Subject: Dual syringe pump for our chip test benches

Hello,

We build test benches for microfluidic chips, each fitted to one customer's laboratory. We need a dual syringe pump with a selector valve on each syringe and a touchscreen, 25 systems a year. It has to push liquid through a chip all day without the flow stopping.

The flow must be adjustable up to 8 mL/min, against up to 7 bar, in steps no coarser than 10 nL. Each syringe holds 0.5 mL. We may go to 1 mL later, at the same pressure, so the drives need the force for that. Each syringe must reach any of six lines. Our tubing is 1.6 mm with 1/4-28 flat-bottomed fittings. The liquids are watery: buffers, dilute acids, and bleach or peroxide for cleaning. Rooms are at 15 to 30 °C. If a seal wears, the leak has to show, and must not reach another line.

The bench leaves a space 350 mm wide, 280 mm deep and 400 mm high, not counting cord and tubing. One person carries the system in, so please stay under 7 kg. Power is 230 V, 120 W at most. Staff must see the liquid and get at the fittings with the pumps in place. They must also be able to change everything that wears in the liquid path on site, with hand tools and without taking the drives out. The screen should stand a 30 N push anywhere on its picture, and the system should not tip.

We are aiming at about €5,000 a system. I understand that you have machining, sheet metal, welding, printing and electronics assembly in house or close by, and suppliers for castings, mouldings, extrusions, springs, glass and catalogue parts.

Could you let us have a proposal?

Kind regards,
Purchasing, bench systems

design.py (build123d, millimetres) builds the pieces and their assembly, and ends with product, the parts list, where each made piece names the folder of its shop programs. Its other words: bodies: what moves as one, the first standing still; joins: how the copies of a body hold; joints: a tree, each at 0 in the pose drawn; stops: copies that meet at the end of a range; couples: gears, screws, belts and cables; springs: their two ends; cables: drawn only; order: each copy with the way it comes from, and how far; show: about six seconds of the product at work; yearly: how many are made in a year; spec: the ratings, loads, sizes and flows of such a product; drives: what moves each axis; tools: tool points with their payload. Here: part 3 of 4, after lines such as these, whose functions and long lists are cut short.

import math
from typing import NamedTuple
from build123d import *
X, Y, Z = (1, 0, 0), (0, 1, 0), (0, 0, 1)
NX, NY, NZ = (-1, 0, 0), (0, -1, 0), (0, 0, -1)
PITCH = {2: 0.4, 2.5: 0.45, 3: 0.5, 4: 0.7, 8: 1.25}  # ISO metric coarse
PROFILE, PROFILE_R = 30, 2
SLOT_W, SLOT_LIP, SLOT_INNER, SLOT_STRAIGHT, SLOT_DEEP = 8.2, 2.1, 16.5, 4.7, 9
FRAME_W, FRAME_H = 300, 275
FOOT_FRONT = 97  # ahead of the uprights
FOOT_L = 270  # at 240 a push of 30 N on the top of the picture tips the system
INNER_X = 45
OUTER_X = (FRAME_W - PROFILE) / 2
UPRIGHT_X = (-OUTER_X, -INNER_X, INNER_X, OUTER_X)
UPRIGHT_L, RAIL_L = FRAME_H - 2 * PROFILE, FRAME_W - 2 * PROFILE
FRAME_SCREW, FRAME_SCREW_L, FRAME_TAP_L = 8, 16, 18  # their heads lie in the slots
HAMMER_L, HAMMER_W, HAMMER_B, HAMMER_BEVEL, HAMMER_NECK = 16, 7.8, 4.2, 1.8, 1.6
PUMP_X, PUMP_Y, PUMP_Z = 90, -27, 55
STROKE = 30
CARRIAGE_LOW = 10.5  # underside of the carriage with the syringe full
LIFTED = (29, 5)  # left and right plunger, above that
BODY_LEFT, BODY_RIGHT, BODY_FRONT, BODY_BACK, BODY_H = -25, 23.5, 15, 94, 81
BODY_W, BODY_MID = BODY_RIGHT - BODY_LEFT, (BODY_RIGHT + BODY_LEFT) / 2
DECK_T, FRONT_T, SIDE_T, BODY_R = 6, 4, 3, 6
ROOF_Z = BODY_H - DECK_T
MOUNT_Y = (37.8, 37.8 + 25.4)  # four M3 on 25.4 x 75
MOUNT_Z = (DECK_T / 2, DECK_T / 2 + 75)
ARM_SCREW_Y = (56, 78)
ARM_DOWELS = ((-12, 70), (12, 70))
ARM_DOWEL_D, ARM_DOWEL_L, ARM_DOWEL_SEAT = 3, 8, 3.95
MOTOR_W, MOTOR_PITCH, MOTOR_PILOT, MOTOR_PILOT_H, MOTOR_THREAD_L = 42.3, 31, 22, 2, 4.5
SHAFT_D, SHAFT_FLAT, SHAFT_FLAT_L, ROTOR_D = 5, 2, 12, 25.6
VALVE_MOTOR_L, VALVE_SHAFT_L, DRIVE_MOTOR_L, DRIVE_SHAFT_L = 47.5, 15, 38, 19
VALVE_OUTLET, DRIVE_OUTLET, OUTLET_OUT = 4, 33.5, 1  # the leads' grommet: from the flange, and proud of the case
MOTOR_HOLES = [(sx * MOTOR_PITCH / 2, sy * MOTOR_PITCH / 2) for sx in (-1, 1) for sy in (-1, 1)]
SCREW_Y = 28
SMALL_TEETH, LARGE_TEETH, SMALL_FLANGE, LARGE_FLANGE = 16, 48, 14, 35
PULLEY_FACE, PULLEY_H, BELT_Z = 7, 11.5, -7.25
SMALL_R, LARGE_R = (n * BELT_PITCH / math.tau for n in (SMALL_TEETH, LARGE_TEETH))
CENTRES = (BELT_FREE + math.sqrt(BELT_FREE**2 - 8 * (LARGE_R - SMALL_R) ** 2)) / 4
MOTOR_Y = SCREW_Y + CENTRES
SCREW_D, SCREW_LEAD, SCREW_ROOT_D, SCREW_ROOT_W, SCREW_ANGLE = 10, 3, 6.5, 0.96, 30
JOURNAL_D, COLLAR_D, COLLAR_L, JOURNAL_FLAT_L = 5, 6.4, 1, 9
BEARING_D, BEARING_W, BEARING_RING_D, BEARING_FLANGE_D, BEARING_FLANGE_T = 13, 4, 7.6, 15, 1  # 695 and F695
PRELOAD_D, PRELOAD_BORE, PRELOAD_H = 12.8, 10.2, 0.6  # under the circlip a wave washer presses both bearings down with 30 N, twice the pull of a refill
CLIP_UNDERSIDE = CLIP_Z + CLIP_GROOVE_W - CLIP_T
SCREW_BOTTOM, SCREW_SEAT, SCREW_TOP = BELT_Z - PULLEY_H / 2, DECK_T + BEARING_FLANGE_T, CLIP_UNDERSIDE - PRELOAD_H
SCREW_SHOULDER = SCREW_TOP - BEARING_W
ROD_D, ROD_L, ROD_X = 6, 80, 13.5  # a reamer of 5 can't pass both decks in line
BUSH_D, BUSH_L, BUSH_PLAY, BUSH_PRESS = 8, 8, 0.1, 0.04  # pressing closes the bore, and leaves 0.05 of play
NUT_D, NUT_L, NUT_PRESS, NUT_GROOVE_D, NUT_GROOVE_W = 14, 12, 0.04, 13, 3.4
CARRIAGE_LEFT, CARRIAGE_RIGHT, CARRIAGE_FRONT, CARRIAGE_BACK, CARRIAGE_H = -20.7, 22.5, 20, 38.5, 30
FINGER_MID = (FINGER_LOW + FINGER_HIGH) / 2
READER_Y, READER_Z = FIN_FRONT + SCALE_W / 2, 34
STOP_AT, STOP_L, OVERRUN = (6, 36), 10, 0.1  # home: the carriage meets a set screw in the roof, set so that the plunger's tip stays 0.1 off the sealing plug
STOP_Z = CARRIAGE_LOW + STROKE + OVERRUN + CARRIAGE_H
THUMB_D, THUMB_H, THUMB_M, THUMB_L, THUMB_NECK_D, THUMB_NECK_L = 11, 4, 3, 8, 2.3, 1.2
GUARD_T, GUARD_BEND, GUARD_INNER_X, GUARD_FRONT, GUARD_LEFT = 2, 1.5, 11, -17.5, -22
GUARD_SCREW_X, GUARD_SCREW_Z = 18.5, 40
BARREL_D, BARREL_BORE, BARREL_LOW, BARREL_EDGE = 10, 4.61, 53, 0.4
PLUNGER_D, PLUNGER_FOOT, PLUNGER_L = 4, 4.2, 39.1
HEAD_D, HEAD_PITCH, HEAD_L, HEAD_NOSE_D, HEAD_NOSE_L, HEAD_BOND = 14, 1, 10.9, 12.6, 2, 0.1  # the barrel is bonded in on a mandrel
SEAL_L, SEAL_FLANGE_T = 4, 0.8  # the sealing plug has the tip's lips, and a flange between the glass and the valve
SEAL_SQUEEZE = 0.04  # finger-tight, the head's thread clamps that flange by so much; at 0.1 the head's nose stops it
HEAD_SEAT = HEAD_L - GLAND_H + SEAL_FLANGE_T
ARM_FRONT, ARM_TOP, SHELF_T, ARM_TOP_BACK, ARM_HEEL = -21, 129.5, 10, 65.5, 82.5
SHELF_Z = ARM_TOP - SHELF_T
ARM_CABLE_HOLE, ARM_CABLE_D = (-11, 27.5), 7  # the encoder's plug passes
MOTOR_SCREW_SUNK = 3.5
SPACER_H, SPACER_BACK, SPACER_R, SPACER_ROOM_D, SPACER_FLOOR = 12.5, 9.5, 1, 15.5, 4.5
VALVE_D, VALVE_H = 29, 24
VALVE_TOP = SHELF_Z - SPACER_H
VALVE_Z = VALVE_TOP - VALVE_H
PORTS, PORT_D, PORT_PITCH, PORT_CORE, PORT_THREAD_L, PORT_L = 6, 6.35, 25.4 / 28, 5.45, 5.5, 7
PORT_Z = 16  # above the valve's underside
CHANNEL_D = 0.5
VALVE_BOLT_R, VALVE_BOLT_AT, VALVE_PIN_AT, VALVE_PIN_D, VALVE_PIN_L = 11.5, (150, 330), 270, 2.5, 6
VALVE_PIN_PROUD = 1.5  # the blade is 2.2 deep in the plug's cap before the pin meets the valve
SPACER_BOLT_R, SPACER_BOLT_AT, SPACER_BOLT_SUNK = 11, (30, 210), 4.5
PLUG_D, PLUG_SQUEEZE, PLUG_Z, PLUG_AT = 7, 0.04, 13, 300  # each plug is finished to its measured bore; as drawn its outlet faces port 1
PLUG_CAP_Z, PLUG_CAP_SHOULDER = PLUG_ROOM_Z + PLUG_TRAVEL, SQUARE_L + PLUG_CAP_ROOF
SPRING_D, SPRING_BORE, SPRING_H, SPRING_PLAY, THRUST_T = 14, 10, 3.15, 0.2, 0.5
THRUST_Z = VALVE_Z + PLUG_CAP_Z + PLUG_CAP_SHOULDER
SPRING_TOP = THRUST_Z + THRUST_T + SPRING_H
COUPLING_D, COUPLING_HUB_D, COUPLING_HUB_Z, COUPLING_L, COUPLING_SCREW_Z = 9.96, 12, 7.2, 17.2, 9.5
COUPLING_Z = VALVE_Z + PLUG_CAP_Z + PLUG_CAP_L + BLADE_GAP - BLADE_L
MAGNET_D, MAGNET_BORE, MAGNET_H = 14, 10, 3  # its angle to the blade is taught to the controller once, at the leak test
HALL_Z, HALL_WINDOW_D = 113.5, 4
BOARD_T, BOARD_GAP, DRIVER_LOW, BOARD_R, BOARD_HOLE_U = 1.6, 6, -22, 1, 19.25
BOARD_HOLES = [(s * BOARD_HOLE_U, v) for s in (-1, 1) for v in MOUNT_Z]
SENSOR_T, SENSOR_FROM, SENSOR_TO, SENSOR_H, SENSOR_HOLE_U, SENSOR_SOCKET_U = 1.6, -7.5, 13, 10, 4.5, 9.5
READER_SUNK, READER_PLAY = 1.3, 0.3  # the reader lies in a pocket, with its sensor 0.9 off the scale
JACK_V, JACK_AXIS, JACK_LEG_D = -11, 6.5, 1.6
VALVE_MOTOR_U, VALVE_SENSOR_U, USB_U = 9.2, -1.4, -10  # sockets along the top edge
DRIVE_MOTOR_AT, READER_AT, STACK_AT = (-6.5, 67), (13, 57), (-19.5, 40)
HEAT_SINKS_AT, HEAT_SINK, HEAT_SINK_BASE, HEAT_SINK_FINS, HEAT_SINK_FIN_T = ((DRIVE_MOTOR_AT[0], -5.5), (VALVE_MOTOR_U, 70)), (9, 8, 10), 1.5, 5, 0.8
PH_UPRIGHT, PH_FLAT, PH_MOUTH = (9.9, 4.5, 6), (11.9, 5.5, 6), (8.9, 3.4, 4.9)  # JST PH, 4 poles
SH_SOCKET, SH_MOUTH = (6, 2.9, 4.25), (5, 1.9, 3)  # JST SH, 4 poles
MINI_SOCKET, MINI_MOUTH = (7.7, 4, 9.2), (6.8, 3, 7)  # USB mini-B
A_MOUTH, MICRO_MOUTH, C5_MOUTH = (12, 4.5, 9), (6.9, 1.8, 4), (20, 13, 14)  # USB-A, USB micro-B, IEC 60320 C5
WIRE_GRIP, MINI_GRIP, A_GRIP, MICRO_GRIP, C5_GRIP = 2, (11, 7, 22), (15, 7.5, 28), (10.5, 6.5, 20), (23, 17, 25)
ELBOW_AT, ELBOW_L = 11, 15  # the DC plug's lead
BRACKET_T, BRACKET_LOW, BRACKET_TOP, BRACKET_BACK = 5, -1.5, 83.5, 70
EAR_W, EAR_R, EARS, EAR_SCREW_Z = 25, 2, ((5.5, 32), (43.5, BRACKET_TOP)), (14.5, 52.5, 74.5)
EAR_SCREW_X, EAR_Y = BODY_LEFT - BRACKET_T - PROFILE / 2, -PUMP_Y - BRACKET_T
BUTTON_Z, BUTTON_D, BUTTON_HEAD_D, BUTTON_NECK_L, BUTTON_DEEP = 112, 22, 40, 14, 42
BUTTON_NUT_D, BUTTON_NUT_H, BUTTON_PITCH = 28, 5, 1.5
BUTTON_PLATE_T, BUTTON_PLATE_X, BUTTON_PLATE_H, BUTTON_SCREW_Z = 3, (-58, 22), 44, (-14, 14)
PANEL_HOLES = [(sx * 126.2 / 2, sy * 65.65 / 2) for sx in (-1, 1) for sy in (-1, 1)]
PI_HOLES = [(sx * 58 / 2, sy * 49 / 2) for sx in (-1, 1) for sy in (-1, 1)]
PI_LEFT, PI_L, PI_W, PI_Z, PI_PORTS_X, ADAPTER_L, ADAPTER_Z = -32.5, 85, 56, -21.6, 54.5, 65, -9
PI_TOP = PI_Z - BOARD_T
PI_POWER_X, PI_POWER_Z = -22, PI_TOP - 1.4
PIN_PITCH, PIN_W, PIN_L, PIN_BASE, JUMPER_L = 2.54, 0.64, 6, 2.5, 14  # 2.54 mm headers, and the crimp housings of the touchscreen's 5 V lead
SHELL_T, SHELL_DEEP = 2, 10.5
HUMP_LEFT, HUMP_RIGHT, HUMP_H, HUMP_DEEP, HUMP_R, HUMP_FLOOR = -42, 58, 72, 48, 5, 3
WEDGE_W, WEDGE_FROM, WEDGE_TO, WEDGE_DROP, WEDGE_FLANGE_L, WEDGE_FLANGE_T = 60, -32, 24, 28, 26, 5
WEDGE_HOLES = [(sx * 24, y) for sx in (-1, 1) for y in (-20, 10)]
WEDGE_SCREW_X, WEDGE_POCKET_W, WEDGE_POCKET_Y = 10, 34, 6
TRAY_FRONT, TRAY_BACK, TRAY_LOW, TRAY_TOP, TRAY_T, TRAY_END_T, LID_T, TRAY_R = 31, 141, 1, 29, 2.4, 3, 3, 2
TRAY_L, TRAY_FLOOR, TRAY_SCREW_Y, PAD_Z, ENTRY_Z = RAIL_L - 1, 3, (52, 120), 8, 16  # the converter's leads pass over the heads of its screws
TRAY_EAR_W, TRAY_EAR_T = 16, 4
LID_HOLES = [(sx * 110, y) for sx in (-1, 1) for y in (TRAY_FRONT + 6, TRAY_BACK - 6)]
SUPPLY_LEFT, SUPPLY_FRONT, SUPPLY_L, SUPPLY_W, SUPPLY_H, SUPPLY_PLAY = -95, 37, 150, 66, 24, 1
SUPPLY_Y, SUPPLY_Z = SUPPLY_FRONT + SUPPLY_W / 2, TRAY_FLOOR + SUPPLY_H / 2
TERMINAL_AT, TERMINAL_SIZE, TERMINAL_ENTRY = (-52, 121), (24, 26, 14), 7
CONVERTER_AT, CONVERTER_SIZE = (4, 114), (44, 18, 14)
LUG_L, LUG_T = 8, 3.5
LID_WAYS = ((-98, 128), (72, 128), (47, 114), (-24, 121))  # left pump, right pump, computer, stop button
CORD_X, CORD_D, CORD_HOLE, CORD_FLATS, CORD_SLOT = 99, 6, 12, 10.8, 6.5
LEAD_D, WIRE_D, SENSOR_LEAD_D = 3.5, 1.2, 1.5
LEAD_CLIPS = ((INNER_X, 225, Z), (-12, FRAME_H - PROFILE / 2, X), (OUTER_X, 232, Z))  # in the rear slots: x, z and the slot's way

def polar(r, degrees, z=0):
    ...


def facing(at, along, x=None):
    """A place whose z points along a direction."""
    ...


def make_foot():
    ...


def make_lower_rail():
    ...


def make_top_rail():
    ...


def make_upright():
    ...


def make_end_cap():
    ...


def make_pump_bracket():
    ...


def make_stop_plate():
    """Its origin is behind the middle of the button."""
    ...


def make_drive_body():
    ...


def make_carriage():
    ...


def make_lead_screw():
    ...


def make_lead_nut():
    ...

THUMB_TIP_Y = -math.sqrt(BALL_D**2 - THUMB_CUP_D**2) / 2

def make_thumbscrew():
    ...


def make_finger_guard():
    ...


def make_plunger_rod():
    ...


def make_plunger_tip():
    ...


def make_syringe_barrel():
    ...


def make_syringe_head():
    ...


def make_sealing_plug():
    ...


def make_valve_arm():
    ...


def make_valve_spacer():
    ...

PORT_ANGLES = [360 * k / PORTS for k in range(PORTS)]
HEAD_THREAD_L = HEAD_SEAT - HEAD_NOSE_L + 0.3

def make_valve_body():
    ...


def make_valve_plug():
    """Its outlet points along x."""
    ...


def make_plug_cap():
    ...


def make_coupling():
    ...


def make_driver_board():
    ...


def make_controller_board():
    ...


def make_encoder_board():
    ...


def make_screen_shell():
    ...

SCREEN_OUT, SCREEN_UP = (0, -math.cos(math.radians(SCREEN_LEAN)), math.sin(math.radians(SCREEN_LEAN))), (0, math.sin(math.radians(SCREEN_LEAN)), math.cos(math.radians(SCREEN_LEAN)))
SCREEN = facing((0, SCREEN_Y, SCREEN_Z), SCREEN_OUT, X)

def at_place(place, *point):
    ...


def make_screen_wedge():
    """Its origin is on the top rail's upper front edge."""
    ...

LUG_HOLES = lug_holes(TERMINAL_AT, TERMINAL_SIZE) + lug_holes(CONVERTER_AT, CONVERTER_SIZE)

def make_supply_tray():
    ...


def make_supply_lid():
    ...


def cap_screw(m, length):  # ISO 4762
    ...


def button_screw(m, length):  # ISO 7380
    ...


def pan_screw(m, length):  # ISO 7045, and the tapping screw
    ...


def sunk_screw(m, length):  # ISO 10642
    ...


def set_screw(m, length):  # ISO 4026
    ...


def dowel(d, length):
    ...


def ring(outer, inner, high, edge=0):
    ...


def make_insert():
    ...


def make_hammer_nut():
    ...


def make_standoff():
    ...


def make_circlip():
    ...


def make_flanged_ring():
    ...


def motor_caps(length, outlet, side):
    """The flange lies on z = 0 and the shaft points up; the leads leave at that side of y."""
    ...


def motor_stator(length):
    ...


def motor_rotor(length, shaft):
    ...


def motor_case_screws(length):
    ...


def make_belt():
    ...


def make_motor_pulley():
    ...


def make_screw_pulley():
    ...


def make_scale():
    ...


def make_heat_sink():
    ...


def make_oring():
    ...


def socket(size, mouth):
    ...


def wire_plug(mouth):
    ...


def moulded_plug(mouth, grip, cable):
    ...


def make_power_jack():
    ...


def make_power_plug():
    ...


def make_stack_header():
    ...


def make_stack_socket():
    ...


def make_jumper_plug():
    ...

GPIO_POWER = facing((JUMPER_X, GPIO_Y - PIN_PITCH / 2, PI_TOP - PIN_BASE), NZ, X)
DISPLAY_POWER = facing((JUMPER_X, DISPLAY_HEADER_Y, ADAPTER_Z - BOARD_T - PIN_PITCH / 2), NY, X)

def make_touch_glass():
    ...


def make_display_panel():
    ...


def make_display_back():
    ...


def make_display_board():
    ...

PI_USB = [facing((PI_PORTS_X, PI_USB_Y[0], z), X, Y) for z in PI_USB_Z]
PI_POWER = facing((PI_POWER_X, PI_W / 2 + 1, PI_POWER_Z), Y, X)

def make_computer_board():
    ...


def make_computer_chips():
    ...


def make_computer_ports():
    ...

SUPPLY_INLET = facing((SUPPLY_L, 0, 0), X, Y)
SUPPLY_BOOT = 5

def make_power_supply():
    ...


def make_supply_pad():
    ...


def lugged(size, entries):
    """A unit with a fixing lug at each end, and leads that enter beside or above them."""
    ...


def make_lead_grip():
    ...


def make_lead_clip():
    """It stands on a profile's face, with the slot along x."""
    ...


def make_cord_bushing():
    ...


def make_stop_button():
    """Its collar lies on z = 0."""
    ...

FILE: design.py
# ---------------------------------------------------------------- places
SIDES = ("left", "right")
PUMPS = [Pos(s * PUMP_X, PUMP_Y, PUMP_Z) for s in (-1, 1)]
CARRIAGES = [pump * Pos(0, 0, CARRIAGE_LOW + lifted) for pump, lifted in zip(PUMPS, LIFTED)]
VALVE_MOTOR, DRIVE_MOTOR = facing((0, 0, ARM_TOP), NZ, X), facing((0, MOTOR_Y, DECK_T), NZ, X)
BELT = facing((0, MOTOR_Y, BELT_Z), Z, NY)
DRIVER = facing((BODY_MID, BODY_BACK, 0), Y, NX)
CONTROLLER = DRIVER * Pos(0, 0, BOARD_T + BOARD_GAP)
HALL, READER = facing((0, SPACER_BACK, HALL_Z), Y, NX), facing((BODY_LEFT + READER_SUNK - SENSOR_T, READER_Y, READER_Z), X, Y)
SENSOR_SOCKETS = [board * facing((SENSOR_SOCKET_U, 0, SENSOR_T + SH_SOCKET[2]), Z, Y) for board in (HALL, READER)]
VALVE_MOTOR_SOCKET = DRIVER * facing((VALVE_MOTOR_U, BODY_H, BOARD_T + PH_FLAT[1] / 2), Y, X)
VALVE_SENSOR_SOCKET = DRIVER * facing((VALVE_SENSOR_U, BODY_H, BOARD_T + SH_SOCKET[1] / 2), Y, X)
DRIVE_MOTOR_SOCKET = DRIVER * facing((*DRIVE_MOTOR_AT, -PH_UPRIGHT[2]), NZ, X)
READER_SOCKET = DRIVER * facing((*READER_AT, -SH_SOCKET[2]), NZ, X)
USB_SOCKET = CONTROLLER * facing((USB_U, BODY_H + 1, -MINI_SOCKET[1] / 2), Y, X)
JACK = DRIVER * facing((BODY_W / 2, JACK_V, BOARD_T + JACK_AXIS), X, Y)
STACK = DRIVER * Pos(*STACK_AT, BOARD_T)
SUPPLY = Pos(SUPPLY_LEFT, SUPPLY_Y, SUPPLY_Z)
MID = PROFILE / 2
# hammer nuts: the profile's face under the screw, and the slot along x
EAR_SEATS = [facing((EAR_SCREW_X, -PUMP_Y, z), NY, Z) for z in EAR_SCREW_Z]
WEDGE_SEATS = [facing((s * WEDGE_SCREW_X, MID, FRAME_H), Z, X) for s in (-1, 1)]
TRAY_SEATS = [facing((s * OUTER_X, y, PROFILE), Z, Y) for s in (-1, 1) for y in TRAY_SCREW_Y]
BUTTON_SEATS = [facing((-INNER_X, 0, BUTTON_Z + z), NY, Z) for z in BUTTON_SCREW_Z]
BUTTON = facing((0, 0, BUTTON_Z), NY, X)


def in_pumps(shape, *places):
    return [pump * place * shape for pump in PUMPS for place in places or [Location()]]


def in_carriages(shape, *places):
    return [carriage * place * shape for carriage in CARRIAGES for place in places or [Location()]]


if __name__ == "__main__":
    foot, upright, end_cap, frame_screw, hammer_nut = make_foot(), make_upright(), make_end_cap(), button_screw(FRAME_SCREW, FRAME_SCREW_L), make_hammer_nut()
    inner_ring, sensor_socket, insert, lead_grip, lead_clip = ring(BEARING_RING_D, JOURNAL_D, BEARING_W), socket(SH_SOCKET, SH_MOUTH), make_insert(), make_lead_grip(), make_lead_clip()
    short_button, slot_screw, tapping_screw, pi_screw, usb_a_plug = button_screw(3, 6), button_screw(4, 10), pan_screw(2.9, 9.5), pan_screw(2.5, 6), moulded_plug(A_MOUTH, A_GRIP, LEAD_D)
    lid_screw, shell_screw, wedge_screw, jumper_plug = sunk_screw(3, 8), button_screw(3, 8), button_screw(4, 12), make_jumper_plug()
    assembly = Compound(children=[
        facing((-RAIL_L / 2, MID, MID), X, Y) * make_lower_rail(),  # Lower rail-1
        *[facing((s * OUTER_X, -FOOT_FRONT, MID), Y, X) * foot for s in (-1, 1)],  # Foot
        *[Pos(x, MID, PROFILE) * upright for x in UPRIGHT_X],  # Upright
        facing((-FRAME_W / 2, MID, FRAME_H - MID), X, Y) * make_top_rail(),  # Top rail-1
        *[facing((s * (RAIL_L / 2 + SLOT_LIP), MID, MID), (s, 0, 0)) * frame_screw for s in (-1, 1)],  # Frame screw
        *[facing((x, MID, z), way) * frame_screw for x in UPRIGHT_X for z, way in ((PROFILE - SLOT_LIP, NZ), (FRAME_H - PROFILE + SLOT_LIP, Z))],  # Frame screw
        *[facing((s * OUTER_X, y, MID), way, NZ) * end_cap for y, way in ((-FOOT_FRONT, NY), (FOOT_L - FOOT_FRONT, Y)) for s in (-1, 1)],  # End cap
        *[facing((s * FRAME_W / 2, MID, FRAME_H - MID), (s, 0, 0), NZ) * end_cap for s in (-1, 1)],  # End cap
        *in_pumps(hammer_nut, *[seat * Pos(0, 0, -SLOT_LIP) for seat in EAR_SEATS]),  # Hammer nut
        *[seat * Pos(0, 0, -SLOT_LIP) * hammer_nut for seat in WEDGE_SEATS + TRAY_SEATS + BUTTON_SEATS],  # Hammer nut
        *in_pumps(make_pump_bracket()),  # Pump bracket
        *in_pumps(sunk_screw(4, 12), *[seat * Pos(0, 0, BRACKET_T) for seat in EAR_SEATS]),  # Bracket screw
        *in_pumps(sunk_screw(3, 10), *[facing((BODY_LEFT - BRACKET_T, y, z), NX) for y in MOUNT_Y for z in MOUNT_Z]),  # Mounting screw

        *in_pumps(make_drive_body()),  # Drive body
        *in_pumps(make_flanged_ring(), Pos(0, SCREW_Y, SCREW_SEAT - BEARING_W)),  # Lower bearing outer ring
        *in_pumps(inner_ring, Pos(0, SCREW_Y, SCREW_SEAT - BEARING_W)),  # Lower bearing inner ring
        *in_pumps(ring(BEARING_D, BEARING_RING_D + 0.2, BEARING_W, 0.3), Pos(0, SCREW_Y, SCREW_SHOULDER)),  # Upper bearing outer ring
        *in_pumps(inner_ring, Pos(0, SCREW_Y, SCREW_SHOULDER)),  # Upper bearing inner ring
        *in_pumps(ring(PRELOAD_D, PRELOAD_BORE, PRELOAD_H), Pos(0, SCREW_Y, SCREW_TOP)),  # Preload washer
        *in_pumps(make_circlip(), Pos(0, SCREW_Y, CLIP_UNDERSIDE)),  # Circlip
        *in_pumps(set_screw(3, STOP_L), Pos(*STOP_AT, STOP_Z + STOP_L)),  # Stop screw
        *in_pumps(make_lead_screw(), Pos(0, SCREW_Y, 0)),  # Lead screw
        *in_pumps(dowel(ROD_D, ROD_L), *[Pos(s * ROD_X, SCREW_Y, (BODY_H - ROD_L) / 2) for s in (-1, 1)]),  # Guide rod
        *in_carriages(make_carriage()),  # Carriage
        *in_carriages(make_lead_nut(), Pos(0, SCREW_Y, 0)),  # Lead nut
        *in_carriages(set_screw(3, 4), facing((0, SCREW_Y + NUT_GROOVE_D / 2 + 4, NUT_L / 2), Y)),  # Nut set screw
        *in_carriages(ring(BUSH_D + BUSH_PRESS, ROD_D + BUSH_PLAY, BUSH_L, 0.3), *[Pos(s * ROD_X, SCREW_Y, z) for z in (0, CARRIAGE_H - BUSH_L) for s in (-1, 1)]),  # Guide bush
        *in_carriages(make_scale()),  # Encoder scale
        *in_carriages(make_thumbscrew(), facing((0, THUMB_TIP_Y - THUMB_L, FINGER_MID), NY)),  # Thumbscrew
        *in_carriages(make_plunger_rod(), Pos(0, 0, PLUNGER_FOOT)),  # Plunger rod
        *in_carriages(make_plunger_tip(), Pos(0, 0, PLUNGER_FOOT + PLUNGER_L)),  # Plunger tip
        *in_pumps(motor_caps(DRIVE_MOTOR_L, DRIVE_OUTLET, 1), DRIVE_MOTOR),  # Drive motor caps
        *in_pumps(motor_stator(DRIVE_MOTOR_L), DRIVE_MOTOR),  # Drive motor stator
        *in_pumps(motor_case_screws(DRIVE_MOTOR_L), DRIVE_MOTOR),  # Drive motor case screws
        *in_pumps(motor_rotor(DRIVE_MOTOR_L, DRIVE_SHAFT_L), DRIVE_MOTOR),  # Drive motor rotor
        *in_pumps(ring(7, 3.2, 0.5), *[Pos(x, MOTOR_Y + y, -0.5) for x, y in MOTOR_HOLES]),  # Motor washer
        *in_pumps(cap_screw(3, 10), *[facing((x, MOTOR_Y + y, -0.5), NZ) for x, y in MOTOR_HOLES]),  # Drive motor screw
        *in_pumps(make_motor_pulley(), BELT),  # Motor pulley
        *in_pumps(make_screw_pulley(), BELT * Pos(CENTRES, 0, 0)),  # Screw pulley
        *in_pumps(set_screw(3, 8), facing((0, SCREW_Y - SHAFT_FLAT - 8, BELT_Z), NY)),  # Pulley set screw
        *in_pumps(make_belt(), BELT),  # Belt
        *in_pumps(make_finger_guard()),  # Finger guard
        *in_pumps(short_button, *[facing((s * GUARD_SCREW_X, BODY_FRONT - GUARD_T, GUARD_SCREW_Z), NY) for s in (-1, 1)]),  # Guard screw

        *in_pumps(make_valve_arm()),  # Valve arm
        *in_pumps(dowel(ARM_DOWEL_D, ARM_DOWEL_L), *[Pos(x, y, BODY_H - ARM_DOWEL_L / 2) for x, y in ARM_DOWELS]),  # Arm dowel
        *in_pumps(cap_screw(4, 14), *[facing((0, y, ROOF_Z), NZ) for y in ARM_SCREW_Y]),  # Arm screw
        *in_pumps(motor_caps(VALVE_MOTOR_L, VALVE_OUTLET, -1), VALVE_MOTOR),  # Valve motor caps
        *in_pumps(motor_stator(VALVE_MOTOR_L), VALVE_MOTOR),  # Valve motor stator
        *in_pumps(motor_case_screws(VALVE_MOTOR_L), VALVE_MOTOR),  # Valve motor case screws
        *in_pumps(motor_rotor(VALVE_MOTOR_L, VALVE_SHAFT_L), VALVE_MOTOR),  # Valve motor rotor
        *in_pumps(cap_screw(3, 10), *[facing((x, y, SHELF_Z + MOTOR_SCREW_SUNK), NZ) for x, y in MOTOR_HOLES]),  # Valve motor screw
        *in_pumps(make_coupling(), Pos(0, 0, COUPLING_Z)),  # Coupling
        *in_pumps(set_screw(3, 4), facing((0, -SHAFT_FLAT - 4, COUPLING_Z + COUPLING_SCREW_Z), NY)),  # Coupling set screw
        *in_pumps(ring(MAGNET_D, MAGNET_BORE, MAGNET_H), Pos(0, 0, COUPLING_Z + COUPLING_HUB_Z - MAGNET_H)),  # Encoder magnet
        *in_pumps(make_valve_spacer(), Pos(0, 0, VALVE_TOP)),  # Valve spacer
        *in_pumps(cap_screw(2.5, 12), *[facing(polar(SPACER_BOLT_R, a, VALVE_TOP + SPACER_BOLT_SUNK), NZ) for a in SPACER_BOLT_AT]),  # Spacer screw
        *in_pumps(dowel(VALVE_PIN_D, VALVE_PIN_L), Pos(*polar(VALVE_BOLT_R, VALVE_PIN_AT, VALVE_TOP - VALVE_PIN_PROUD))),  # Valve pin
        *in_pumps(make_valve_body(), Pos(0, 0, VALVE_Z)),  # Valve body
        *in_pumps(make_valve_plug(), Pos(0, 0, VALVE_Z + PLUG_Z) * Rot(0, 0, PLUG_AT)),  # Valve plug
        *in_pumps(make_plug_cap(), Pos(0, 0, VALVE_Z + PLUG_CAP_Z)),  # Plug cap
        *in_pumps(ring(SPRING_D, SPRING_BORE, THRUST_T), Pos(0, 0, THRUST_Z)),  # Thrust washer
        *in_pumps(ring(SPRING_D, SPRING_BORE, SPRING_H), Pos(0, 0, SPRING_TOP - SPRING_H)),  # Valve spring
        *in_pumps(button_screw(3, 30), *[facing(polar(VALVE_BOLT_R, a, VALVE_Z), NZ) for a in VALVE_BOLT_AT]),  # Valve screw
        *in_pumps(make_syringe_head(), Pos(0, 0, VALVE_Z + SEAL_SQUEEZE)),  # Syringe head
        *in_pumps(make_sealing_plug(), Pos(0, 0, VALVE_Z + SEAL_SQUEEZE + HEAD_SEAT - SEAL_L)),  # Sealing plug
        *in_pumps(make_oring(), Pos(0, 0, VALVE_Z + HEAD_SEAT - (SEAL_FLANGE_T - SEAL_SQUEEZE) / 2)),  # O-ring
        *in_pumps(make_syringe_barrel(), Pos(0, 0, BARREL_LOW + SEAL_SQUEEZE)),  # Syringe barrel

        *in_pumps(make_encoder_board(), HALL, READER),  # Encoder board
        *in_pumps(pan_screw(2, 4), *[HALL * Pos(s * SENSOR_HOLE_U, 0, SENSOR_T) for s in (-1, 1)], *[READER * facing((s * SENSOR_HOLE_U, 0, 0), NZ) for s in (-1, 1)]),  # Encoder screw
        *in_pumps(sensor_socket, *SENSOR_SOCKETS, READER_SOCKET),  # Encoder socket
        *in_pumps(sensor_socket, VALVE_SENSOR_SOCKET),  # Encoder edge socket
        *in_pumps(wire_plug(SH_MOUTH), *SENSOR_SOCKETS, READER_SOCKET, VALVE_SENSOR_SOCKET),  # Encoder plug
        *in_pumps(make_driver_board(), DRIVER),  # Driver board

        *in_pumps(make_heat_sink(), *[DRIVER * facing((*at, 0), NZ, X) for at in HEAT_SINKS_AT]),  # Heat sink
        *in_pumps(make_controller_board(), CONTROLLER),  # Controller board
        *in_pumps(make_standoff(), *[DRIVER * Pos(u, v, BOARD_T) for u, v in BOARD_HOLES]),  # Standoff
        *in_pumps(button_screw(3, 5), *[CONTROLLER * Pos(u, v, BOARD_T) for u, v in BOARD_HOLES]),  # Board screw
        *in_pumps(socket(PH_UPRIGHT, PH_MOUTH), DRIVE_MOTOR_SOCKET),  # Motor socket
        *in_pumps(socket(PH_FLAT, PH_MOUTH), VALVE_MOTOR_SOCKET),  # Motor edge socket
        *in_pumps(wire_plug(PH_MOUTH), DRIVE_MOTOR_SOCKET, VALVE_MOTOR_SOCKET),  # Motor plug
        *in_pumps(make_stack_header(), STACK),  # Stack header
        *in_pumps(make_stack_socket(), STACK),  # Stack socket
        *in_pumps(socket(MINI_SOCKET, MINI_MOUTH), USB_SOCKET),  # USB socket
        *in_pumps(moulded_plug(MINI_MOUTH, MINI_GRIP, LEAD_D), USB_SOCKET),  # Mini USB plug
        *in_pumps(make_power_jack(), JACK),  # Power jack
        *in_pumps(make_power_plug(), JACK),  # Power plug

        Pos(0, 0, FRAME_H) * make_screen_wedge(),  # Screen wedge-1
        *[seat * Pos(0, 0, WEDGE_FLANGE_T) * wedge_screw for seat in WEDGE_SEATS],  # Wedge screw
        *[SCREEN * Pos(x, y, -HUMP_DEEP) * insert for x, y in WEDGE_HOLES],  # Insert
        SCREEN * make_screen_shell(),  # Screen shell-1
        *[SCREEN * Pos(x, y, HUMP_FLOOR - HUMP_DEEP) * shell_screw for x, y in WEDGE_HOLES],  # Shell screw
        *[SCREEN * facing((x, y, -SHELL_DEEP), NZ) * short_button for x, y in PANEL_HOLES],  # Display screw
        SCREEN * make_touch_glass(),  # Touch glass-1
        SCREEN * make_display_panel(),  # Display panel-1
        SCREEN * make_display_back(),  # Display back-1
        SCREEN * make_display_board(),  # Display board-1
        SCREEN * make_computer_board(),  # Computer board-1
        SCREEN * make_computer_chips(),  # Computer chips-1
        SCREEN * make_computer_ports(),  # Computer ports-1
        *[SCREEN * facing((x, y, PI_TOP), NZ) * pi_screw for x, y in PI_HOLES],  # Computer screw
        *[SCREEN * port * usb_a_plug for port in PI_USB],  # USB-A plug
        SCREEN * PI_POWER * moulded_plug(MICRO_MOUTH, MICRO_GRIP, LEAD_D),  # Micro USB plug-1
        *[SCREEN * header * jumper_plug for header in (DISPLAY_POWER, GPIO_POWER)],  # Jumper plug

        Location() * make_supply_tray(),  # Supply tray-1
        *[seat * Pos(0, 0, TRAY_EAR_T) * slot_screw for seat in TRAY_SEATS],  # Tray screw
        *[Pos(x, y, TRAY_TOP) * insert for x, y in LID_HOLES],  # Insert
        SUPPLY * make_power_supply(),  # Power supply-1
        SUPPLY * SUPPLY_INLET * moulded_plug(C5_MOUTH, C5_GRIP, CORD_D),  # Mains connector-1
        facing((CORD_X, TRAY_BACK, SUPPLY_Z), Y, X) * make_cord_bushing(),  # Cord bushing-1
        Pos(*TERMINAL_AT, PAD_Z) * lugged(TERMINAL_SIZE, (-TERMINAL_ENTRY, TERMINAL_ENTRY)),  # Terminal block-1
        Pos(*CONVERTER_AT, PAD_Z) * lugged(CONVERTER_SIZE, ()),  # Converter-1
        *[Pos(x, y, PAD_Z + LUG_T) * tapping_screw for x, y in LUG_HOLES],  # Lug screw
        Pos(0, 0, TRAY_TOP) * make_supply_lid(),  # Supply lid-1
        Pos(SUPPLY_LEFT + SUPPLY_L / 2, SUPPLY_Y, TRAY_TOP) * make_supply_pad(),  # Supply pad-1
        *[Pos(x, y, TRAY_TOP) * lead_grip for x, y in LID_WAYS],  # Lead grip
        *[Pos(x, y, TRAY_TOP + LID_T) * lid_screw for x, y in LID_HOLES],  # Lid screw
        *[facing((x, PROFILE, z), Y, way) * lead_clip for x, z, way in LEAD_CLIPS],  # Lead clip

        BUTTON * make_stop_plate(),  # Stop plate-1
        BUTTON * Pos(0, 0, BUTTON_PLATE_T) * make_stop_button(),  # Stop button-1
        BUTTON * Pos(0, 0, -BUTTON_NUT_H) * ring(BUTTON_NUT_D, BUTTON_D, BUTTON_NUT_H),  # Stop nut-1
        *[seat * Pos(0, 0, BUTTON_PLATE_T) * slot_screw for seat in BUTTON_SEATS],  # Plate screw
    ])


# ---------------------------------------------------------------- product
def made(folder, material, finish, **more):
    return {"folder": folder, "material": material, "finish": finish, **more}


def bought(name, material, finish, grams, **more):
    return {"bought": name, "material": material, "finish": finish, "grams": grams, **more}


def thread(d, start, end, male=False, pitch=None):
    return {"male": male, "d": d, "pitch": pitch or PITCH[d], "from": start, "to": end}


def motor_pieces(name, sold_as, caps, stator, rotor):
    holes = [thread(3, (x, y, 0), (x, y, -MOTOR_THREAD_L)) for x, y in MOTOR_HOLES]
    return {f"{name} caps": bought(sold_as, "die-cast aluminium", "aluminium", caps, threads=holes), f"{name} stator": bought(sold_as, "laminated steel", "black paint", stator),
            f"{name} case screws": bought(sold_as, "steel", "blackened steel", 1.7), f"{name} rotor": bought(sold_as, "stainless steel 303", "ground steel", rotor)}


def cable(d, finish, corners, radius=None):
    """Straight runs between the corners, joined by bends."""
    radius, points = radius or 3.4 * d, [Vector(p) for p in corners]
    ways = [(b - a).normalized() for a, b in zip(points, points[1:])]
    through = [(points[0], ways[0])]
    for corner, before, after in zip(points[1:], ways, ways[1:]):
        back = radius * math.tan(math.radians(before.get_angle(after)) / 2)
        if (corner - before * back - through[-1][0]).dot(before) > 0.3:
            through.append((corner - before * back, before))
        through.append((corner + after * back, after))
    if (points[-1] - through[-1][0]).dot(ways[-1]) < 0.3:
        through.pop()
    through.append((points[-1], ways[-1]))
    return {"d": d, "finish": finish, "through": [["frame", tuple(p), tuple(way)] for p, way in through]}


def pump_cables(pump):
    here = lambda corners: [at_place(pump, *p) for p in corners]
    leads, face, over = [], MOTOR_W / 2 + OUTLET_OUT, ARM_TOP + 1.5
    for k, colour in zip((-1.5, -0.5, 0.5, 1.5), ("red", "blue", "green", "black")):
        x, y, z = at_place(VALVE_MOTOR_SOCKET, -2 * k, 0, WIRE_GRIP)
        leads.append(cable(WIRE_D, f"{colour} plastic", here([(1.4 * k, face, ARM_TOP + VALVE_OUTLET), (1.4 * k, 32, ARM_TOP + VALVE_OUTLET), (x, 56, over), (x, ARM_TOP_BACK + 2, over), (x, y, z + 9), (x, y, z)])))
        x, y, z = at_place(DRIVE_MOTOR_SOCKET, -2 * k, 0, WIRE_GRIP)
        low, ahead = DECK_T + DRIVE_OUTLET, MOTOR_Y - face - 4.5
        leads.append(cable(WIRE_D, f"{colour} plastic", here([(1.4 * k, MOTOR_Y - face, low), (1.4 * k, ahead, low), (1.4 * k, ahead, 54), (x, 66, z), (x, y, z)])))
    start, (x, y, z) = at_place(SENSOR_SOCKETS[0], 0, 0, WIRE_GRIP), at_place(VALVE_SENSOR_SOCKET, 0, 0, WIRE_GRIP)
    leads.append(cable(SENSOR_LEAD_D, "grey plastic", here([start, (start[0], ARM_CABLE_HOLE[1], HALL_Z), (start[0], ARM_CABLE_HOLE[1], over + 6), (x, 48, over + 6), (x, ARM_TOP_BACK + 2, over + 1), (x, y, z + 10), (x, y, z)])))
    start, (x, y, z) = at_place(SENSOR_SOCKETS[1], 0, 0, WIRE_GRIP), at_place(READER_SOCKET, 0, 0, WIRE_GRIP)
    leads.append(cable(SENSOR_LEAD_D, "grey plastic", here([start, (-12, *start[1:]), (-12, start[1], z), (x, 66, z), (x, y, z)])))
    return leads


def system_cables():
    behind, on_rail = PROFILE + LEAD_D, FRAME_H + LEAD_D
    left, right = (TERMINAL_AT[0] + s * TERMINAL_SIZE[0] / 2 for s in (-1, 1))
    near_y, far_y = (TERMINAL_AT[1] + s * TERMINAL_ENTRY for s in (-1, 1))
    leads = [cable(CORD_D, "black rubber", [at_place(SUPPLY * SUPPLY_INLET, 0, 0, C5_GRIP[2]), (CORD_X, SUPPLY_Y, SUPPLY_Z), (CORD_X, 165, SUPPLY_Z), (CORD_X, 225, 3.2), (30, 274, 3.2), (-100, 232, 3.2),
                                            (-175, 262, 3.2), (-240, 335, 3.2), (-296, 413, 3.2)], 18.8),
             cable(LEAD_D, "black rubber", [(SUPPLY_LEFT - SUPPLY_BOOT, SUPPLY_Y, SUPPLY_Z), (-112, SUPPLY_Y, SUPPLY_Z), (-112, near_y, ENTRY_Z), (left, near_y, ENTRY_Z)]),
             cable(LEAD_D, "black rubber", [(right, near_y, ENTRY_Z), (CONVERTER_AT[0] - CONVERTER_SIZE[0] / 2, near_y, ENTRY_Z)])]
    for pump, start, way in zip(PUMPS, (left, right), LID_WAYS):
        x, y, z = at_place(pump * JACK, 0, ELBOW_L, ELBOW_AT)
        leads.append(cable(LEAD_D, "black rubber", [(start, far_y, ENTRY_Z), (*way, ENTRY_Z), (*way, z + 1), (x, y + 12, z), (x, y, z)]))
    leads.append(cable(LEAD_D, "black rubber", [(right, TERMINAL_AT[1], ENTRY_Z), (*LID_WAYS[3], ENTRY_Z), (*LID_WAYS[3], 60), (0, 75, BUTTON_Z), at_place(BUTTON, 0, 0, BUTTON_PLATE_T - BUTTON_DEEP)]))
    plug = lambda more: at_place(SCREEN * PI_POWER, 0, 0, MICRO_GRIP[2] + more)
    leads.append(cable(LEAD_D, "white plastic", [(CONVERTER_AT[0] + CONVERTER_SIZE[0] / 2, near_y, ENTRY_Z), (*LID_WAYS[2], ENTRY_Z), (*LID_WAYS[2], 70), (38, 70, 122), (29, 58, 154), (INNER_X, behind, 200),
                                                 (INNER_X, behind, 290), at_place(SCREEN, PI_POWER_X + 10, 62, -52), plug(13), plug(0)]))
    (a, a_out), (b, b_out) = ([at_place(SCREEN * port, 0, 0, A_GRIP[2] + more) for more in (0, reach)] for port, reach in zip(PI_USB, (55, 38)))
    (to_left, above_left), (to_right, above_right) = ([at_place(pump * USB_SOCKET, 0, 0, MINI_GRIP[2] + more) for more in (0, 14)] for pump in PUMPS)
    leads.append(cable(LEAD_D, "white plastic", [a, a_out, (a_out[0] + 4, 12, on_rail + 6), (100, 26, on_rail + 1), (70, behind + 5, on_rail - 2), (30, behind + 5, FRAME_H - MID), (10, behind, FRAME_H - MID),
                                                 (-INNER_X, behind, FRAME_H - MID), (-INNER_X, behind + 6, 218), above_left, to_left]))
    leads.append(cable(LEAD_D, "white plastic", [b, b_out, (b_out[0] + 2, -6, on_rail - 0.5), (OUTER_X - 8, behind + 10, on_rail - 0.5), (OUTER_X, behind, 250), (OUTER_X, behind, 212),
                                                 (above_right[0], above_right[1], 190), to_right]))
    on_screen = lambda corners: [at_place(SCREEN, *p) for p in corners]
    adapter = ADAPTER_Z - BOARD_T - 1.3
    leads.append(cable(0.3, "white plastic", on_screen([(PI_LEFT, 0, adapter), (PI_LEFT - 4, 0, adapter), (PI_LEFT - 4, 0, PI_TOP - 10), (PI_LEFT + 3.5, 0, PI_TOP - 10), (PI_LEFT + 3.5, 0, PI_TOP - 5.5)]), 3))
    for side, colour in ((-1, "red"), (1, "black")):
        start, end = (at_place(header, side * PIN_PITCH / 2, 0, JUMPER_L) for header in (GPIO_POWER, DISPLAY_POWER))
        x, past, top = start[0], start[1] - 7.4, start[2] - 3.8
        leads.append(cable(WIRE_D, f"{colour} plastic", on_screen([start, (x, start[1], top), (x, past, top), (x, past, end[2]), end]), 3.65))
    return leads


def numbered(name, *numbers):
    return [f"{name}-{n}" for n in numbers]


def put(copies, way=None, travel=30, **more):
    return {"put": [copies] if isinstance(copies, str) else copies, **({"from": way, "travel": travel} if way else {}), **more}


def group(name, *steps):
    return {"group": name, "steps": list(steps)}


def hammer_nut_step(number, seat):
    """It drops into the slot and turns a quarter."""
    way = tuple(Plane(seat).z_dir)
    return put(f"Hammer nut-{number}", way, 12, turn={"at": tuple(seat.position), "axis": way, "angle": 90})


class Module:
    """The copies of one pump, and what joins and moves them."""

    def __init__(self, index):
        self.index, self.side, self.place = index, SIDES[index], PUMPS[index]

    def one(self, name):
        return f"{name}-{self.index + 1}"

    def all(self, name, count):
        return numbered(name, *range(self.index * count + 1, (self.index + 1) * count + 1))

    def each(self, *names):
        return [self.one(name) for name in names]

    def body(self, name):
        return f"{self.side} {name}"

    def bodies(self):
        return {self.body("valve"): self.each("Valve motor rotor", "Coupling", "Coupling set screw", "Encoder magnet", "Plug cap", "Valve plug"),
                self.body("plunger"): self.each("Carriage", "Lead nut", "Nut set screw", "Encoder scale", "Thumbscrew", "Plunger rod", "Plunger tip") + self.all("Guide bush", 4),
                self.body("screw"): self.each("Lead screw", "Lower bearing inner ring", "Upper bearing inner ring", "Screw pulley", "Pulley set screw"),
                self.body("rotor"): self.each("Drive motor rotor", "Motor pulley")}

    def joints(self):
        joint = lambda name, kind, y, z, **more: {"name": self.body(name), "type": kind, "on": "frame", "moves": self.body(name), "at": at_place(self.place, 0, y, z), "axis": Z, **more}
        lifted = LIFTED[self.index]
        return [joint("valve", "hinge", 0, VALVE_TOP), joint("plunger", "slide", 0, CARRIAGE_LOW + lifted + FINGER_MID, range=[-lifted, STROKE + OVERRUN - lifted]),
                joint("screw", "hinge", SCREW_Y, SCREW_SEAT), joint("rotor", "hinge", MOTOR_Y, DECK_T)]

    def couples(self):
        return [{"follows": self.body("screw"), "drive": self.body("plunger"), "ratio": -360 / SCREW_LEAD, "between": self.each("Lead screw", "Lead nut")},
                {"follows": self.body("rotor"), "drive": self.body("screw"), "ratio": LARGE_TEETH / SMALL_TEETH, "between": self.each("Motor pulley", "Screw pulley"), "belt": self.one("Belt")}]

    def stop(self):
        return {"joint": self.body("plunger"), "at": STROKE + OVERRUN - LIFTED[self.index], "between": self.each("Carriage", "Stop screw")}

    def springs(self):
        between = lambda name, y, low, high: {"copy": self.one(name), "from": ["frame", at_place(self.place, 0, y, low)], "to": ["frame", at_place(self.place, 0, y, high)]}
        return [between("Valve spring", 0, SPRING_TOP - SPRING_H, SPRING_TOP), between("Preload washer", SCREW_Y, SCREW_TOP, CLIP_UNDERSIDE)]

    def drives(self):
        # In microsteps a motor gives 0.71 of its holding torque. The controller sets each motor's current, and stops both when an encoder shows a stall.
        # valve: 2 A and 0.39 N m for the 0.4 s of a move, 0.5 A at rest; 0.27 N m at 1.5 A if it turns without a pause. At a friction of 0.1 a new plug takes 0.2 N m,
        #   0.255 with 0.02 more squeeze or a friction of 0.125, and 0.1 when its squeeze has gone. The stem then has 2.4 to 3.1 MPa of shear, and 5 if it sticks; PTFE bears 6.
        # plunger: 0.1 N m at the motor is 245 N on the plunger, and the screw locks itself. The driver board caps the current at 0.48 A, which is 200 N from rest to 900 rpm.
        #   With this syringe it doses and homes at 0.18 A, of which belt and detent take 0.07, and stalls at 45 N: 21 bar after the tip's drag, 3 MPa in the glass, 4 MPa in the tip.
        #   A stall slips 0.02 mm, four counts of the linear encoder. If the current is set too high against a blocked line, the liquid lifts the plug's foot
        #   at 28 bar, or 46 against the friction of a new plug, and runs out of the lower drain: 7 MPa in the glass at most.
        return [{"joint": self.body("valve"), "by": self.each("Valve motor stator", "Valve motor rotor"), "rated": 0.27, "peak": 0.39, "speed": 450, "brake": False},
                {"joint": self.body("plunger"), "by": self.each("Drive motor stator", "Drive motor rotor"), "rated": 150, "peak": 200, "speed": 15, "brake": False}]

    def flow(self):
        """From the port that the plug's outlet faces, into the syringe."""
        return {"of": "water", "bar": 7, "in": at_place(self.place, *polar(VALVE_D / 2 - 2, PLUG_AT, VALVE_Z + PORT_Z)), "out": at_place(self.place, 0, 0, VALVE_Z + HEAD_SEAT - SEAL_L - 0.5),
                "open": {self.body("valve"): 0}, "shut": {self.body("valve"): 30}, "bore": CHANNEL_D}

    def joins(self):
        one, pairs = self.one, []
        for a, b, how in (("Lower bearing inner ring", "Lead screw", "press"), ("Upper bearing inner ring", "Lead screw", "press"),
                          ("Lead nut", "Carriage", "press"), ("Encoder scale", "Carriage", "glue"), ("Plunger tip", "Plunger rod", "snap"), ("Motor pulley", "Drive motor rotor", "press"),
                          ("Encoder magnet", "Coupling", "glue"), ("Valve pin", "Valve spacer", "press"), ("Syringe barrel", "Syringe head", "glue"), ("Sealing plug", "Syringe barrel", "press"),
                          ("Valve plug", "Plug cap", "press"), ("Encoder edge socket", "Driver board", "solder"), ("Motor socket", "Driver board", "solder"), ("Motor edge socket", "Driver board", "solder"),
                          ("Stack header", "Driver board", "solder"), ("Power jack", "Driver board", "solder"), ("Stack socket", "Controller board", "solder"), ("USB socket", "Controller board", "solder"),
                          ("Mini USB plug", "USB socket", "press"), ("Power plug", "Power jack", "press")):
            pairs.append([one(a), one(b), how])
        pairs += [[pin, one("Drive body"), "press"] for pin in self.all("Guide rod", 2) + self.all("Arm dowel", 2)]
        pairs += [[bush, one("Carriage"), "press"] for bush in self.all("Guide bush", 4)]
        pairs += [[sink, one("Driver board"), "glue"] for sink in self.all("Heat sink", 2)]
        sockets = self.all("Encoder socket", 3)
        pairs += [[a, b, "solder"] for a, b in zip(sockets, self.all("Encoder board", 2) + [one("Driver board")])]
        pairs += [[a, b, "press"] for a, b in zip(self.all("Encoder plug", 4) + self.all("Motor plug", 2), sockets + self.each("Encoder edge socket", "Motor socket", "Motor edge socket"))]
        return pairs

    def steps(self):
        one, each, all_, name = self.one, self.each, self.all, self.body
        bushes, boards, sockets, screws, plugs, motor_plugs = all_("Guide bush", 4), all_("Encoder board", 2), all_("Encoder socket", 3), all_("Encoder screw", 4), all_("Encoder plug", 4), all_("Motor plug", 2)
        motor = lambda which: each(*[f"{which} motor {part}" for part in ("caps", "stator", "case screws", "rotor")])
        return [
            group(name("carriage"), put(one("Carriage")), put(one("Lead nut"), NZ), put(one("Nut set screw"), Y, 10), put(bushes[:2], NZ, 15), put(bushes[2:], Z, 15), put(one("Encoder scale"), NX, 10)),
            group(name("plunger set"), put(one("Plunger rod")), put(one("Plunger tip"), Z, 10)),
            group(name("syringe"), put(one("Syringe head")), put(one("Syringe barrel"), NZ, 15), put(one("Sealing plug"), Z, 10), put(one("O-ring"), Z, 10), put("@" + name("plunger set"), NZ, 40)),
            group(name("coupling"), put(one("Coupling")), put(one("Encoder magnet"), NZ, 15)),
            group(name("angle encoder"), put(boards[0]), put(sockets[0], Y, 10)),
            group(name("reader"), put(boards[1]), put(sockets[1], X, 10)),
            group(name("spacer"), put(one("Valve spacer")), put(one("Valve pin"), NZ, 10), put("@" + name("angle encoder"), Y, 10), put(screws[:2], Y, 10)),
            group(name("plug"), put(one("Plug cap")), put(one("Valve plug"), NZ, 10)),
            group(name("valve head"), put(one("Valve body")), put("@" + name("plug"), Z, 15), put(one("Thrust washer"), Z, 10), put(one("Valve spring"), Z, 10)),
            group(name("arm"), put(one("Valve arm")), put(motor("Valve"), Z), put(all_("Valve motor screw", 4), NZ, 20), put("@" + name("coupling"), NZ), put(one("Coupling set screw"), NY, 10),
                  put("@" + name("spacer"), NZ), put(all_("Spacer screw", 2), NZ, 20), put(plugs[0], Y, 6), put("@" + name("valve head"), NZ), put(all_("Valve screw", 2), NZ, 35), put("@" + name("syringe"), NZ, 20)),
            group(name("drive motor"), put(motor("Drive")), put(one("Motor pulley"), NZ, 15)),
            group(name("driver"), put(one("Driver board")), put([sockets[2], one("Motor socket"), *all_("Heat sink", 2)], NY, 10),
                  put(each("Encoder edge socket", "Motor edge socket", "Stack header", "Power jack"), Y, 15)),
            group(name("controller"), put(one("Controller board")), put(each("Stack socket", "USB socket"), NY, 10)),
            group(name("pump"), put(one("Drive body")), put(each("Lower bearing outer ring", "Lower bearing inner ring"), path=[(0, 0, 12), (45, 0, 0)]), put("@" + name("carriage"), path=[(0, 0, STROKE - LIFTED[self.index]), (0, 110, 0)]),
                  put(all_("Guide rod", 2), Z, 85), put(one("Lead screw"), Z, 96, lead=SCREW_LEAD, at=at_place(self.place, 0, SCREW_Y, 0)),
                  put(each("Upper bearing outer ring", "Upper bearing inner ring"), Z, 10), put(one("Preload washer"), Z, 10), put(one("Circlip"), Z, 10),
                  put(one("Stop screw"), Z, 15), put(all_("Arm dowel", 2), Z, 10),
                  put("@" + name("arm"), path=[(0, 0, 12), (0, -60, 0), (0, 0, 60)]), put(all_("Arm screw", 2), path=[(0, 0, -18), (40, 0, 0)]), put(one("Thumbscrew"), NY, 15),
                  put("@" + name("reader"), NX, 10), put(screws[2:], NX, 10),
                  put(one("Screw pulley"), NZ, 20), put(one("Pulley set screw"), NY, 20), put("@" + name("drive motor"), path=[(0, 0, 21), (0, 60, 0)]),
                  put(one("Belt"), in_place="wound"),
                  put(all_("Motor washer", 4), NZ, 20), put(all_("Drive motor screw", 4), NZ), put(plugs[1], X, 50),
                  put("@" + name("driver"), Y, 20), put(all_("Standoff", 4), Y, 20), put([plugs[2], motor_plugs[0]], path=[(0, -8, 0), (50, 0, 0)]), put("@" + name("controller"), Y, 20),
                  put(all_("Board screw", 4), Y, 10), put([plugs[3], motor_plugs[1]], Z, 10), put(one("Pump bracket"), NX, 15), put(all_("Mounting screw", 4), NX, 15),
                  put(one("Finger guard"), NY, 100), put(all_("Guard screw", 2), NY, 10)),
        ]

    def hanging(self):
        nuts = [hammer_nut_step(3 * self.index + k + 1, self.place * seat) for k, seat in enumerate(EAR_SEATS)]
        return [*nuts, put("@" + self.body("pump"), NY, 120), put(self.all("Bracket screw", 3), NY, 20), put(self.one("Mini USB plug"), Z, 15)]


MODULES = [Module(0), Module(1)]
PORT_THREADS = [thread(PORT_D, polar(VALVE_D / 2, a, PORT_Z), polar(VALVE_D / 2 - PORT_THREAD_L, a, PORT_Z), pitch=PORT_PITCH) for a in PORT_ANGLES]
DISPLAY, COMPUTER = "7 inch touchscreen 800 x 480, 5 V 0.5 A, with adapter board", "single-board computer 85 x 56, 5 V 2.5 A, four USB ports"
SCREEN_IN = tuple(-Vector(SCREEN_OUT))
FRAME_STEPS = [
    group("lower rail", put("Lower rail-1"), put("Frame screw-1", NX, 20), put("Frame screw-2", X, 20)),
    *[group(f"upright {n}", put(f"Upright-{n}"), put(f"Frame screw-{2 * n + 1}", NZ, 20), put(f"Frame screw-{2 * n + 2}", Z, 20)) for n in (1, 2, 3, 4)],
    put("@lower rail"), put("@upright 2", NX, 110), put("@upright 3", X, 110), put(numbered("Foot", 1, 2), Y, 140), put(["@upright 1"], NY, 140), put(["@upright 4"], NY, 140), put("Top rail-1", X, 310),
    put(numbered("End cap", 1, 2), NY, 15), put(numbered("End cap", 3, 4), Y, 15), put("End cap-5", NX, 15), put("End cap-6", X, 15),
]
SUPPLY_STEPS = [
    group("supply", put("Power supply-1"), put("Mains connector-1", X, 20)),
    group("lid", put("Supply lid-1"), put(numbered("Lead grip", 1, 2, 3, 4), Z, 10), put("Supply pad-1", NZ, 10)),
    group("supply box", put("Supply tray-1"), put(numbered("Insert", 5, 6, 7, 8), Z, 10), put(["Terminal block-1", "Converter-1"], Z), put(numbered("Lug screw", 1, 2, 3, 4), Z),
          put("@supply", Z, 40), put("Cord bushing-1", Y, 15), put("@lid", Z, 20), put(numbered("Lid screw", 1, 2, 3, 4), Z, 15)),
    *[hammer_nut_step(9 + k, seat) for k, seat in enumerate(TRAY_SEATS)],
    put("@supply box", Y, 120), put(numbered("Tray screw", 1, 2, 3, 4), Z, 20), put(numbered("Power plug", 1, 2), NX, 15),
]
STOP_BUTTON = "emergency-stop button, latching, for a 22 mm hole, two break contacts, 24 V DC 5 A, with ring nut"
STOP_STEPS = [
    group("stop button", put("Stop plate-1"), put("Stop button-1", NY, 50), put("Stop nut-1", Y, 50)),
    *[hammer_nut_step(13 + k, seat) for k, seat in enumerate(BUTTON_SEATS)],
    put("@stop button", NY, 60), put(numbered("Plate screw", 1, 2), NY, 15),
]
SCREEN_STEPS = [
    group("display", put(["Touch glass-1", "Display panel-1", "Display back-1", "Display board-1"]), put("Jumper plug-1", tuple(-Vector(SCREEN_UP)), 20),
          put(["Computer board-1", "Computer chips-1", "Computer ports-1"], SCREEN_IN, 20), put(numbered("Computer screw", 1, 2, 3, 4), SCREEN_IN, 20), put("Jumper plug-2", SCREEN_IN, 10)),
    group("screen", put("Screen wedge-1"), put(numbered("Insert", 1, 2, 3, 4), SCREEN_OUT, 10), put("Screen shell-1", SCREEN_OUT, 20), put(numbered("Shell screw", 1, 2, 3, 4), SCREEN_OUT, 50),
          put("@display", SCREEN_OUT, 50), put(numbered("Display screw", 1, 2, 3, 4), SCREEN_IN, 15)),
    *[hammer_nut_step(7 + k, seat) for k, seat in enumerate(WEDGE_SEATS)],
    put("@screen", Z, 60), put(numbered("Wedge screw", 1, 2), Z, 40), put(numbered("USB-A plug", 1, 2), X, 20), put("Micro USB plug-1", SCREEN_UP, 20),
    put(numbered("Lead clip", 1, 2, 3), Y, 10),
]

product = {
    "name": "Two-pump continuous-flow dosing system",
    "yearly": 25,
    "pieces": {
        "Lower rail": made("lower_rail", "aluminium 6063-T6", "anodised aluminium"),
        "Foot": made("foot", "aluminium 6063-T6", "anodised aluminium"),
        "Upright": made("upright", "aluminium 6063-T6", "anodised aluminium"),
        "Top rail": made("top_rail", "aluminium 6063-T6", "anodised aluminium"),
        "End cap": made("end_cap", "PA12", "black plastic"),
        "Pump bracket": made("pump_bracket", "PA12", "black plastic"),
        "Drive body": made("drive_body", "aluminium 6061-T6", "anodised aluminium"),
        "Lead screw": made("lead_screw", "stainless steel 303", "stainless steel"),
        "Carriage": made("carriage", "aluminium 6061-T6", "anodised aluminium"),
        "Lead nut": made("lead_nut", "phosphor bronze", "bronze"),
        "Thumbscrew": made("thumbscrew", "stainless steel 303", "stainless steel", threads=[thread(THUMB_M, (0, 0, -THUMB_NECK_L), (0, 0, -THUMB_L), True)]),
        "Finger guard": made("finger_guard", "PC", "clear"),
        "Plunger rod": made("plunger_rod", "stainless steel 316", "stainless steel"),
        "Plunger tip": made("plunger_tip", "PTFE", "white plastic"),
        "Valve arm": made("valve_arm", "aluminium 6061-T6", "anodised aluminium"),
        "Coupling": made("coupling", "stainless steel 303", "stainless steel"),
        "Valve spacer": made("valve_spacer", "aluminium 6061-T6", "anodised aluminium"),
        "Valve body": made("valve_body", "PP", "#dfe3ea plastic", threads=[thread(HEAD_D, (0, 0, 0), (0, 0, HEAD_THREAD_L), pitch=HEAD_PITCH), *PORT_THREADS]),
        "Valve plug": made("valve_plug", "PTFE", "white plastic"),
        "Plug cap": made("plug_cap", "stainless steel 316", "stainless steel"),
        "Syringe head": made("syringe_head", "stainless steel 316", "stainless steel", threads=[thread(HEAD_D, (0, 0, 0), (0, 0, HEAD_L - HEAD_NOSE_L), True, HEAD_PITCH)]),
        "Sealing plug": made("sealing_plug", "PTFE", "white plastic"),
        "Encoder board": made("encoder_board", "FR4", "green plastic"),
        "Driver board": made("driver_board", "FR4", "green plastic"),
        "Controller board": made("controller_board", "FR4", "green plastic"),
        "Screen wedge": made("screen_wedge", "PA12", "black plastic"),
        "Screen shell": made("screen_shell", "PA12", "black plastic"),
        "Supply tray": made("supply_tray", "PA12", "black plastic"),
        "Supply lid": made("supply_lid", "ABS", "black plastic"),
        "Stop plate": made("stop_plate", "aluminium 6061-T6", "#f2c200 paint"),

        "Frame screw": {"bought": "ISO7380 M8x16"},
        "Bracket screw": {"bought": "ISO10642 M4x12", "finish": "blackened steel"},
        "Mounting screw": {"bought": "ISO10642 M3x10", "finish": "blackened steel"},
        # the set screws, and the screws of both motors, go in with thread locker
        "Nut set screw": {"bought": "ISO4026 M3x4"},
        "Pulley set screw": {"bought": "ISO4026 M3x8"},
        "Coupling set screw": {"bought": "ISO4026 M3x4", "finish": "stainless steel"},
        "Stop screw": {"bought": "ISO4026 M3x10", "finish": "stainless steel"},
        "Motor washer": {"bought": "ISO7089 M3"},
        "Drive motor screw": {"bought": "ISO4762 M3x10"},
        "Valve motor screw": {"bought": "ISO4762 M3x10"},
        "Arm screw": {"bought": "ISO4762 M4x14"},
        "Arm dowel": {"bought": "ISO2338 3x8"},
        "Spacer screw": {"bought": "ISO4762 M2.5x12", "finish": "stainless steel"},
        "Valve pin": {"bought": "ISO2338 2.5x6", "finish": "stainless steel"},
        "Valve screw": {"bought": "ISO7380 M3x30", "finish": "stainless steel"},
        "Encoder screw": {"bought": "ISO7045 M2x4"},
        "Board screw": {"bought": "ISO7380 M3x5"},
        "Wedge screw": {"bought": "ISO7380 M4x12"},
        "Shell screw": {"bought": "ISO7380 M3x8"},
        "Display screw": {"bought": "ISO7380 M3x6"},
        "Computer screw": {"bought": "ISO7045 M2.5x6"},
        "Tray screw": {"bought": "ISO7380 M4x10"},
        "Lug screw": {"bought": "TAPPING 2.9x9.5"},
        "Lid screw": {"bought": "ISO10642 M3x8", "finish": "blackened steel"},
        "Guard screw": {"bought": "ISO7380 M3x6"},
        "Plate screw": {"bought": "ISO7380 M4x10"},
        "Insert": {"bought": "INSERT M3x4"},
        "O-ring": {"bought": "ORING 6x1", "material": "rubber EPDM"},
        "Upper bearing outer ring": {"bought": "BEARING 695"},
        "Upper bearing inner ring": {"bought": "BEARING 695"},
        "Lower bearing outer ring": bought("flanged ball bearing F695ZZ, 5 x 13 x 4", "bearing steel", "ground steel", 2),
        "Lower bearing inner ring": bought("flanged ball bearing F695ZZ, 5 x 13 x 4", "bearing steel", "ground steel", 0.8),
        "Circlip": bought("bore circlip DIN 472 13 x 1, groove 13.6 x 1.1", "spring steel", "blackened steel", 0.4, flexible=True),
        "Preload washer": bought("wave spring washer for ball bearings, 12.8 x 10.2, free 1.4, 30 N at 0.6", "spring steel", "blackened steel", 0.1, flexible=True),
        "Valve spring": bought("crest-to-crest wave spring, stainless, 14 x 10, free 4.95, 80 N at 3.15", "stainless spring steel 301", "stainless steel", 0.6),
        "Thrust washer": bought("thrust washer 10 x 14 x 0.5, stainless, PTFE-faced on one side", "stainless steel 304", "stainless steel", 0.2),  # that side lies on the plug's cap
        "Guide rod": bought("hardened and ground shaft 6 h6 x 80, steel, ends chamfered", "hardened steel", "ground steel", 17.7),
        "Guide bush": bought("dry-running polymer sleeve bush 6 x 8 x 8, bore E10 once pressed into H7", "acetal (POM)", "dark grey plastic", 0.3),
        "Hammer nut": bought("hammer nut for profile 30, slot 8, M4, steel", "mild steel", "zinc steel", 3.9, threads=[thread(4, (0, 0, HAMMER_NECK), (0, 0, -HAMMER_B))]),
        "Standoff": bought("male-female hexagon standoff M3 x 6 + 6, 5.5 across flats, brass", "brass", "nickel", 1.4, threads=[thread(3, (0, 0, -0.75), (0, 0, -6), True), thread(3, (0, 0, BOARD_GAP), (0, 0, 1.5))]),
        **motor_pieces("Drive motor", "NEMA stepper motor 17, 42 x 38, D shaft 5, 0.36 N m, 1.5 A", 53, 160, 60),
        **motor_pieces("Valve motor", "NEMA stepper motor 17, 42 x 48, D shaft 5, 0.55 N m, 2 A", 53, 222, 87),
        "Motor pulley": bought("timing pulley GT2, 16 teeth, 6 mm belt, D bore 5", "aluminium 6061", "aluminium", 2.2),
        "Screw pulley": bought("timing pulley GT2, 48 teeth, 6 mm belt, bore 5", "aluminium 6061", "aluminium", 23, threads=[thread(3, (JOURNAL_D / 2, 0, 0), (LARGE_R - 1, 0, 0))]),
        "Belt": bought("timing belt round-tooth 2 mm, 6 wide, endless, 146 long, 73 teeth", "rubber", "black rubber", 1.1, flexible=True),
